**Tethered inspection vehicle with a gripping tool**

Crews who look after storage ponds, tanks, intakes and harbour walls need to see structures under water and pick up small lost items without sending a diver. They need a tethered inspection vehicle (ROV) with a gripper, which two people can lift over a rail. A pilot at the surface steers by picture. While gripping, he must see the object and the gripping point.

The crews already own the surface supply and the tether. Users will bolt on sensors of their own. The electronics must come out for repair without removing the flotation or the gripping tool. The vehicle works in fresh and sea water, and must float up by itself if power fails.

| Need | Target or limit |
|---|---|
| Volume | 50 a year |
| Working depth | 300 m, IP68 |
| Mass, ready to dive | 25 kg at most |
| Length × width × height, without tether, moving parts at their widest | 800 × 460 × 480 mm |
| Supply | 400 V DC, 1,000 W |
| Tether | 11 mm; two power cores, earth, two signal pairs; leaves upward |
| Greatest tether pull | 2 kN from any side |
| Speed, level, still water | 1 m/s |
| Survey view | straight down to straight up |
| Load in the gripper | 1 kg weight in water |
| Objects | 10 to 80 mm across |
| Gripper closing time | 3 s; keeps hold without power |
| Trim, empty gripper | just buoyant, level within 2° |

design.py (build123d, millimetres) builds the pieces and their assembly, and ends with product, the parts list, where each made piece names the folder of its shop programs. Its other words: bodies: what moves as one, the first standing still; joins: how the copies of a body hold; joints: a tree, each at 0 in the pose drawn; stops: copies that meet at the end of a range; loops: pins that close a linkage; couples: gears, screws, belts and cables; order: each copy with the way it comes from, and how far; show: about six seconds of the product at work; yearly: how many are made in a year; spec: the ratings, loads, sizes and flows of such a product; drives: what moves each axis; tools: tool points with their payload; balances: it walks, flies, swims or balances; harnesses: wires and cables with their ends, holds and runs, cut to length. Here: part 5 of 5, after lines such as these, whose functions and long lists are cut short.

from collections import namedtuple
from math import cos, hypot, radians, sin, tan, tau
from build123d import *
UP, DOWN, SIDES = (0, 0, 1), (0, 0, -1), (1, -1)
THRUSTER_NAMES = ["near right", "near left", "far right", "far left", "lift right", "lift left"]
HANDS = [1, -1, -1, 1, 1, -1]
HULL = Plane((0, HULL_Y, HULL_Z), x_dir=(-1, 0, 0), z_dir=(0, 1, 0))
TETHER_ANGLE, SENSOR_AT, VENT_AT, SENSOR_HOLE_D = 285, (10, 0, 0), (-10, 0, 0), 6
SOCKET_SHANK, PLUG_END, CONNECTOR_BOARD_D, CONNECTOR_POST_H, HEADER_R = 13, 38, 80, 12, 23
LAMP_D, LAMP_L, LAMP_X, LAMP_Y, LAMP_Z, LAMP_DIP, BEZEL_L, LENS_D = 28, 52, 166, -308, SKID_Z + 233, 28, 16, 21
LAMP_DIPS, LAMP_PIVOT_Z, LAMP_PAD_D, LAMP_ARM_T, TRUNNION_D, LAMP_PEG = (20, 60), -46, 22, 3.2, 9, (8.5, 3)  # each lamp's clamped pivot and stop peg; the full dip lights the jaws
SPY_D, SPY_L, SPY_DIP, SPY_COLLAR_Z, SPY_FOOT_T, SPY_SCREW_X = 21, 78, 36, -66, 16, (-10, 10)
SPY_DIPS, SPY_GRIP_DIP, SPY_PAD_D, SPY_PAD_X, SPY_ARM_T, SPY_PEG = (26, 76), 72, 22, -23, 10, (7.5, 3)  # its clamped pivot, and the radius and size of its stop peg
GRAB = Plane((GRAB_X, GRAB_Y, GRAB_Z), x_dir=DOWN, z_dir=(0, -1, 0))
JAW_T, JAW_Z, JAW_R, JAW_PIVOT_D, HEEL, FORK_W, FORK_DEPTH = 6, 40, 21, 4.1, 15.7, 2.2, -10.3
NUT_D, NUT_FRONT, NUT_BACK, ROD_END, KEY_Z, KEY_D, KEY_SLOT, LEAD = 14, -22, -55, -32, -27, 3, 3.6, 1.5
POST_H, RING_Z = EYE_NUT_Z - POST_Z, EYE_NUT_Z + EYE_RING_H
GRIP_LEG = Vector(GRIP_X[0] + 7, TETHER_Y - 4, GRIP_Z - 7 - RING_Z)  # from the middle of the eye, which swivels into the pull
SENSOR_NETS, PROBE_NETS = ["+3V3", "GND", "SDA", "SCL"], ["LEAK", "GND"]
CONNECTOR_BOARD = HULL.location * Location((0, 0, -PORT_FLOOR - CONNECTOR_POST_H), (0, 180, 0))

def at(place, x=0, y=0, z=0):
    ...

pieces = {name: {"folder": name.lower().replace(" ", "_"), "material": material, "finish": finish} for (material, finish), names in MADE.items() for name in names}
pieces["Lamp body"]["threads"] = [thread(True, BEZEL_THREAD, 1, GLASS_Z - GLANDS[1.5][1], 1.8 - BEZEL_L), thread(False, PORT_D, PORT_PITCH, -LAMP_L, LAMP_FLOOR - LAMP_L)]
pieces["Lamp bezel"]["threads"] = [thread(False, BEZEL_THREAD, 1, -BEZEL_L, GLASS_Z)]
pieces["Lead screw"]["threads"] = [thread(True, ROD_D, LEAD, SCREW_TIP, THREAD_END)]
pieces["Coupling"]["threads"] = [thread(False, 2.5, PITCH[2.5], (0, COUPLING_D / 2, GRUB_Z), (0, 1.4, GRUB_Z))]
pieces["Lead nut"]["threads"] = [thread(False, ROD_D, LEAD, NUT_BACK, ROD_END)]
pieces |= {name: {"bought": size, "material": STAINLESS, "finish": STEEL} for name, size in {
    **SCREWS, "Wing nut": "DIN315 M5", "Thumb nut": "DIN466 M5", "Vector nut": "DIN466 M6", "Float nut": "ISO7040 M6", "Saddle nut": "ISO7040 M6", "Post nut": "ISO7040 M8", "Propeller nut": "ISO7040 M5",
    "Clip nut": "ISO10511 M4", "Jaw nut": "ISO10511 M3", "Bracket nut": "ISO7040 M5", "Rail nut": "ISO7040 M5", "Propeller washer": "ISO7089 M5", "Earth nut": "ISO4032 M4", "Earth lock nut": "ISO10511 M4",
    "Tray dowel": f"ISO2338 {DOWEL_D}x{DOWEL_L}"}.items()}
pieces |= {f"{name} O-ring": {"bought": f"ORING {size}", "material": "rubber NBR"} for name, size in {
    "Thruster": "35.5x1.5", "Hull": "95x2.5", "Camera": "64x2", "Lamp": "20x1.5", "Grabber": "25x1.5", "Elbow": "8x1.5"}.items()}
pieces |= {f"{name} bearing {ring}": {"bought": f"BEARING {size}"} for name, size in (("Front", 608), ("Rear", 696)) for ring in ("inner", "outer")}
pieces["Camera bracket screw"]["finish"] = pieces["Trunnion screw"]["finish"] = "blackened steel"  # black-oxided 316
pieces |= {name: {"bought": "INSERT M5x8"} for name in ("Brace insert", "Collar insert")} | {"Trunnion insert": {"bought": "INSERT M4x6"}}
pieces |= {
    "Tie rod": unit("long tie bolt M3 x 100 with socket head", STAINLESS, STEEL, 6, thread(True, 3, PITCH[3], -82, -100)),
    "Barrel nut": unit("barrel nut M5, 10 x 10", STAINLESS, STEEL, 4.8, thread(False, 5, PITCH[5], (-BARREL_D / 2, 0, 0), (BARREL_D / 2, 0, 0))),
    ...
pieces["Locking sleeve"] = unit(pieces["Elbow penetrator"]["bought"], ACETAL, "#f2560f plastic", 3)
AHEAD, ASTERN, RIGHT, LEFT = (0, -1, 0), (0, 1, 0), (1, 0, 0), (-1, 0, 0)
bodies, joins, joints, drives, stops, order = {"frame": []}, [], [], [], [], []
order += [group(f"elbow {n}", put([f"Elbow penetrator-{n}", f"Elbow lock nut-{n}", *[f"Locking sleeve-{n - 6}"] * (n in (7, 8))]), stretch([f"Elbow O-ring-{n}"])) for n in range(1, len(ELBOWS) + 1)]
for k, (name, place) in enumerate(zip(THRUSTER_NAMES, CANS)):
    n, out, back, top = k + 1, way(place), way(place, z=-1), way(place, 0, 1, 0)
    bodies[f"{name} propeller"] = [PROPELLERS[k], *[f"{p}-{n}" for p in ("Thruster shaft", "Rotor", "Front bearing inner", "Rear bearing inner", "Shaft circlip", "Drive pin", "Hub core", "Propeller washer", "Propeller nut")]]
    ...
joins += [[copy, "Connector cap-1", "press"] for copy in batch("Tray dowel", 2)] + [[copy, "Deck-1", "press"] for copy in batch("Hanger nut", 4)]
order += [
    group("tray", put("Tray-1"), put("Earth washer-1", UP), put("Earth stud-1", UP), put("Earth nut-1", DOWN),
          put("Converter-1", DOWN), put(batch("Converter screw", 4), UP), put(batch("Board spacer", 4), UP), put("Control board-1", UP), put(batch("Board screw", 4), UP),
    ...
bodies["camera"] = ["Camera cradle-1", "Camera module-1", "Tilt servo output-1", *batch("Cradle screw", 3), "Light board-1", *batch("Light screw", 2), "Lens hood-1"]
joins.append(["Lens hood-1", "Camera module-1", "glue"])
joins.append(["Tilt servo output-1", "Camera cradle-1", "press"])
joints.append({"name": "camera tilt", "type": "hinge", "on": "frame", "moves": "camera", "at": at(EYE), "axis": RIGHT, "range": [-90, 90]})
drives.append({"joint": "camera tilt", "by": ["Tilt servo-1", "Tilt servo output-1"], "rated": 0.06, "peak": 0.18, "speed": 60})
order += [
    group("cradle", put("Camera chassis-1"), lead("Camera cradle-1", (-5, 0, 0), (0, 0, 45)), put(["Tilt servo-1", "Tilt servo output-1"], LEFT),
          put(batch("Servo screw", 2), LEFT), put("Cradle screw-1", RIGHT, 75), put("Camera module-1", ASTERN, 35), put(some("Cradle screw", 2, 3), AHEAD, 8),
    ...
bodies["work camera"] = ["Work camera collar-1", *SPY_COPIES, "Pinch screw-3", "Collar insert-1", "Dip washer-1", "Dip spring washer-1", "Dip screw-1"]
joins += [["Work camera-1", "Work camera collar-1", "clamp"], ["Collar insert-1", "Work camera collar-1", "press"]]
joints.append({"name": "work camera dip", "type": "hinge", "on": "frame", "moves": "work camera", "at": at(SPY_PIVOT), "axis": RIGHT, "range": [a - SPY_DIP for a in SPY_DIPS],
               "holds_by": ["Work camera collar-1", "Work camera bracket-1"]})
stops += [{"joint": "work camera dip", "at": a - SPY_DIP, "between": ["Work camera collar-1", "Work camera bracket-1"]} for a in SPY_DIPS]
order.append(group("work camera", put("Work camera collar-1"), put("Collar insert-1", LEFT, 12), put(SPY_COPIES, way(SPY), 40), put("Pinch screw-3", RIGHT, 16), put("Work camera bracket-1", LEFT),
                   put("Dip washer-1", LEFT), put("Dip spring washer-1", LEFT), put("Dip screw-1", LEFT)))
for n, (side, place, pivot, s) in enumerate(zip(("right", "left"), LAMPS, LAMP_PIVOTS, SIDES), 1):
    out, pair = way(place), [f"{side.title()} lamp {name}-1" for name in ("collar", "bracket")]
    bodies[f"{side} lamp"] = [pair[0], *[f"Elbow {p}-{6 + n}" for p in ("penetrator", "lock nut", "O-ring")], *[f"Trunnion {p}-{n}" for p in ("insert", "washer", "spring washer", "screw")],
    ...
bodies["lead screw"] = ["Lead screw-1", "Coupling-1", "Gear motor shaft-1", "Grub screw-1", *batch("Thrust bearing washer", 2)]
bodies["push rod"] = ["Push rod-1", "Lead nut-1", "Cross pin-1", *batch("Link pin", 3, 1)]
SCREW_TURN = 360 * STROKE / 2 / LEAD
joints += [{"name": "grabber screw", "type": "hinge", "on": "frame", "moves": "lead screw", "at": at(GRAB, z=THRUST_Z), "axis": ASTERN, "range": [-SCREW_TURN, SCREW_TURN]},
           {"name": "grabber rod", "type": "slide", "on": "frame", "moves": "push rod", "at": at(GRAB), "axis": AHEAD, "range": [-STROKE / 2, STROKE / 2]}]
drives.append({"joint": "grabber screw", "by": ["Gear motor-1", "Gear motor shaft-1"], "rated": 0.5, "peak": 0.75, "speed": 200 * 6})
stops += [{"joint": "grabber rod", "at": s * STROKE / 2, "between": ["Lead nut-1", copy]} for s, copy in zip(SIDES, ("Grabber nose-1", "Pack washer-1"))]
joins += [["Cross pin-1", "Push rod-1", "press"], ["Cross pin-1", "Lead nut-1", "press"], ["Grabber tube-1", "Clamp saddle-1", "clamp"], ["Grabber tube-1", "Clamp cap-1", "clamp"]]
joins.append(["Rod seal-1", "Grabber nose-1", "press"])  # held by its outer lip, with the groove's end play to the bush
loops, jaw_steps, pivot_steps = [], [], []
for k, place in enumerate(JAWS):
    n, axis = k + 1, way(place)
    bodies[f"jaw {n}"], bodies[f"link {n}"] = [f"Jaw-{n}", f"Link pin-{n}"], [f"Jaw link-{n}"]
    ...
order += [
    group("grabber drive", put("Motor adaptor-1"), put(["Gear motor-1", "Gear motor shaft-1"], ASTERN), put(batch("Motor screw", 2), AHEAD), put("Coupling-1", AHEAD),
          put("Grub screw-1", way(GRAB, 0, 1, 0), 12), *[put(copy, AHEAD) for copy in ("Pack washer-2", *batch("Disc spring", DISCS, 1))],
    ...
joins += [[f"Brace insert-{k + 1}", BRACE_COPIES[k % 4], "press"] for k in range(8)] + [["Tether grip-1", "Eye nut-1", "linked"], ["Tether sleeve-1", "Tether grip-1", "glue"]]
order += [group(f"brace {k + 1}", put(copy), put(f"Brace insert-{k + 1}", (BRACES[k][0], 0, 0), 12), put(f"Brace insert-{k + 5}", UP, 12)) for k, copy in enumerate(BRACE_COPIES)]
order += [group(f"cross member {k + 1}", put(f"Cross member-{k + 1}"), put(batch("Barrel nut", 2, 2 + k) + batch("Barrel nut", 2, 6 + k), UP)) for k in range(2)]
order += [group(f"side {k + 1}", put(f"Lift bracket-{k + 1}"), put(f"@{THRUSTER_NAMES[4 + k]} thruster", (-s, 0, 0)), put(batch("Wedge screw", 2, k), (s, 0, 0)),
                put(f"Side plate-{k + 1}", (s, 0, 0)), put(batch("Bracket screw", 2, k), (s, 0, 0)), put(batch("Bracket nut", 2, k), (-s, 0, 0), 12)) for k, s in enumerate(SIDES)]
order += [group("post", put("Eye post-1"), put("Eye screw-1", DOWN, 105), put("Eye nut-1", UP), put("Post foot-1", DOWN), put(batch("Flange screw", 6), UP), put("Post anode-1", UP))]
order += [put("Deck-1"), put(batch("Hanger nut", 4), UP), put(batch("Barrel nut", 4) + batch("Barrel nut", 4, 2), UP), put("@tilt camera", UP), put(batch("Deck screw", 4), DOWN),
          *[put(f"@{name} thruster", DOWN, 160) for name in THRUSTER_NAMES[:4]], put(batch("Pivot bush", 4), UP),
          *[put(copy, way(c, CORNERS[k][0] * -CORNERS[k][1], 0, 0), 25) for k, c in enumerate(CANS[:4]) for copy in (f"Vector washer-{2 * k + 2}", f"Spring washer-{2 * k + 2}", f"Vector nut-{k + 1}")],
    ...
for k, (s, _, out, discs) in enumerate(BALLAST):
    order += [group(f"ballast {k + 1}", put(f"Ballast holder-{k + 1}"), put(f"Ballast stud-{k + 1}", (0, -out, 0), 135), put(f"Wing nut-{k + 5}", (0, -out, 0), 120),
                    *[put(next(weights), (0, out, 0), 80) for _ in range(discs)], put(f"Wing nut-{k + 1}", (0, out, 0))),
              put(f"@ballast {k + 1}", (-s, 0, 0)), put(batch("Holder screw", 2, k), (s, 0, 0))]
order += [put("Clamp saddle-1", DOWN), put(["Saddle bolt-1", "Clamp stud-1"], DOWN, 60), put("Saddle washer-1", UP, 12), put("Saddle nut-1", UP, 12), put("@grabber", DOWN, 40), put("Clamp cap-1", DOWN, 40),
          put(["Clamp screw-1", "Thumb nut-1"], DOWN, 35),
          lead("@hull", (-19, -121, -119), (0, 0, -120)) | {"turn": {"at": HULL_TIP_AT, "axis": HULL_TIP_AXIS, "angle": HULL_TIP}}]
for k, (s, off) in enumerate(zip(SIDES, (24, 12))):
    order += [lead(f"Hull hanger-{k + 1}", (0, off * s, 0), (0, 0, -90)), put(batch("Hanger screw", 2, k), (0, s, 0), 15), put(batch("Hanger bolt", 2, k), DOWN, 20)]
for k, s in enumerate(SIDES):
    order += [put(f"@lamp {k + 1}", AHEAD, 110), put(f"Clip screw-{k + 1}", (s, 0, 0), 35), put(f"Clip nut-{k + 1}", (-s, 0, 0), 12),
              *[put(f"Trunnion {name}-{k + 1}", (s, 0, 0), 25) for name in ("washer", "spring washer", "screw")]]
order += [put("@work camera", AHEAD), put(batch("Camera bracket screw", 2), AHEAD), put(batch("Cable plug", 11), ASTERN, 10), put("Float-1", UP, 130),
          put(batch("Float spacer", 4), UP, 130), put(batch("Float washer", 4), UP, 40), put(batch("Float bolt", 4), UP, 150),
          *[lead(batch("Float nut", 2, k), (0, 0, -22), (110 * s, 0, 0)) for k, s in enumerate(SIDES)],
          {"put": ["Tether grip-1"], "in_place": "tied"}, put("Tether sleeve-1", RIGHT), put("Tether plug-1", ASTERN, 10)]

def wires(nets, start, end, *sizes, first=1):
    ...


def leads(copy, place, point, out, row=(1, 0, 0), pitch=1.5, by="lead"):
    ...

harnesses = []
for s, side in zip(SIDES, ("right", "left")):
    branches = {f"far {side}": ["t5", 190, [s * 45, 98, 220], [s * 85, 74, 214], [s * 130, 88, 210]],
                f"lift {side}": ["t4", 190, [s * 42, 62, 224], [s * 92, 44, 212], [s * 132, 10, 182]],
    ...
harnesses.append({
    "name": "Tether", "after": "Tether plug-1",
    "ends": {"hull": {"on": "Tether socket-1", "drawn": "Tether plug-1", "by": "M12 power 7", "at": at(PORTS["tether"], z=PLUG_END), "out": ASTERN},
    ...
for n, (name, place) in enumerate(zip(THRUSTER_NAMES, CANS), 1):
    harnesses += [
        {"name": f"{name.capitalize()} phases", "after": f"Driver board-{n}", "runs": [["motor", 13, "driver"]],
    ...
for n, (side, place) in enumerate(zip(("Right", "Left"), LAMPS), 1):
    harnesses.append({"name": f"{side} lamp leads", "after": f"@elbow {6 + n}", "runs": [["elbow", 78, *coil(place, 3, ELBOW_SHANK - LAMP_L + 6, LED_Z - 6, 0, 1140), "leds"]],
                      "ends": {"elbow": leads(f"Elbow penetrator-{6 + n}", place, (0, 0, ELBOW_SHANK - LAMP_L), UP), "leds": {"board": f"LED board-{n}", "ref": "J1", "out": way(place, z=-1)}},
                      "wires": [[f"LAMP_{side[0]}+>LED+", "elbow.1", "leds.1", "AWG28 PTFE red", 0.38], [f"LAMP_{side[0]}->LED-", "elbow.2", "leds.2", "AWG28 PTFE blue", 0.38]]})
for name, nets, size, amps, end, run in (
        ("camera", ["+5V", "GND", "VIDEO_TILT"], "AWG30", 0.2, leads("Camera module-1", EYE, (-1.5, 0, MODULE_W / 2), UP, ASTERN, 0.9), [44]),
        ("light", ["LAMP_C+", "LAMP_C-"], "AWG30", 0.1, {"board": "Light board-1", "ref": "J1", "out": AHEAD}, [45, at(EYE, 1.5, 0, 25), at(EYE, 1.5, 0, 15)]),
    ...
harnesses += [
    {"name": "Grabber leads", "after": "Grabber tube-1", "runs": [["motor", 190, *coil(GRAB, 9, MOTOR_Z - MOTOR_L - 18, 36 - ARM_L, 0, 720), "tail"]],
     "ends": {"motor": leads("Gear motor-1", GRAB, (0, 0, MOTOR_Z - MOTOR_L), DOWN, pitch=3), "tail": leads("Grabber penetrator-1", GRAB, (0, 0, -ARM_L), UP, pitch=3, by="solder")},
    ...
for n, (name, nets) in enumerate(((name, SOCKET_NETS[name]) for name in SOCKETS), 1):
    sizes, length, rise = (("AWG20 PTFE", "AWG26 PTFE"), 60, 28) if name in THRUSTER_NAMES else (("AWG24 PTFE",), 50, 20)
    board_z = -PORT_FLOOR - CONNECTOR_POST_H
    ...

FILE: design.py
harnesses.append({"name": "Depth sensor pigtail", "after": "Post screw-1", "wires": wires(SENSOR_NETS, "sensor", "board", "AWG28 PTFE"),
                  "ends": {"sensor": leads("Depth sensor-1", HULL, (*SENSOR_AT[:2], -SOCKET_SHANK), DOWN, ASTERN, 1), "board": {"board": "Connector board-1", "ref": "J3", "fitted_in_place": True}},
                  "runs": [["sensor", 70, at(CONNECTOR_BOARD, -10, 0, 8), at(CONNECTOR_BOARD, -5, -1, 19), "board"]]})

# Trim: it displaces 22.1 l and weighs 22.0 kg with its leads and the float as charged, so it rises with 1 to 2 N in fresh water. Its weight hangs plumb,
# 42 under the centre of buoyancy. Sea water takes nine more discs.
SPIN = {name: f"{name} propeller" for name in THRUSTER_NAMES}
product = {
    "name": "Inspection ROV with three-jaw grabber", "yearly": 50, "balances": True,
    "pieces": pieces, "bodies": bodies, "joins": joins, "joints": joints, "stops": stops, "loops": loops, "drives": drives, "order": order, "harnesses": harnesses,
    "couples": [{"follows": "grabber rod", "drive": "grabber screw", "ratio": LEAD / 360, "between": ["Lead nut-1", "Lead screw-1"]}],
    "tools": [{"on": "Grabber head-1", "at": at(GRAB, z=JAW_Z + 55), "payload_kg": 1}],
    "spec": {"grams": 18900, "volts": 400, "watts": 1000, "ip": 68, "depth_m": 300,
             "loads": [{"on": "Eye nut-1", "newtons": 2000, "way": [round(v, 3) for v in GRIP_LEG.normalized()], "at": [0, 0, RING_Z]}]},
    "show": [{"move": {"camera tilt": -70, "work camera dip": SPY_GRIP_DIP - SPY_DIP, **{f"{side} lamp dip": LAMP_DIPS[1] - LAMP_DIP for side in ("right", "left")},
                       "grabber screw": SCREW_TURN, **{SPIN[name]: 1080 * hand for name, hand in zip(THRUSTER_NAMES[:4], HANDS)}}, "seconds": 2},
             {"move": {"grabber screw": -SCREW_TURN, **{SPIN[name]: 1440 * hand for name, hand in zip(THRUSTER_NAMES, HANDS)}}, "seconds": 2.4},
             {"move": {"camera tilt": 60, **{SPIN[name]: (2880 if "lift" in name else 360) * hand for name, hand in zip(THRUSTER_NAMES, HANDS)}}, "seconds": 2.2}]}
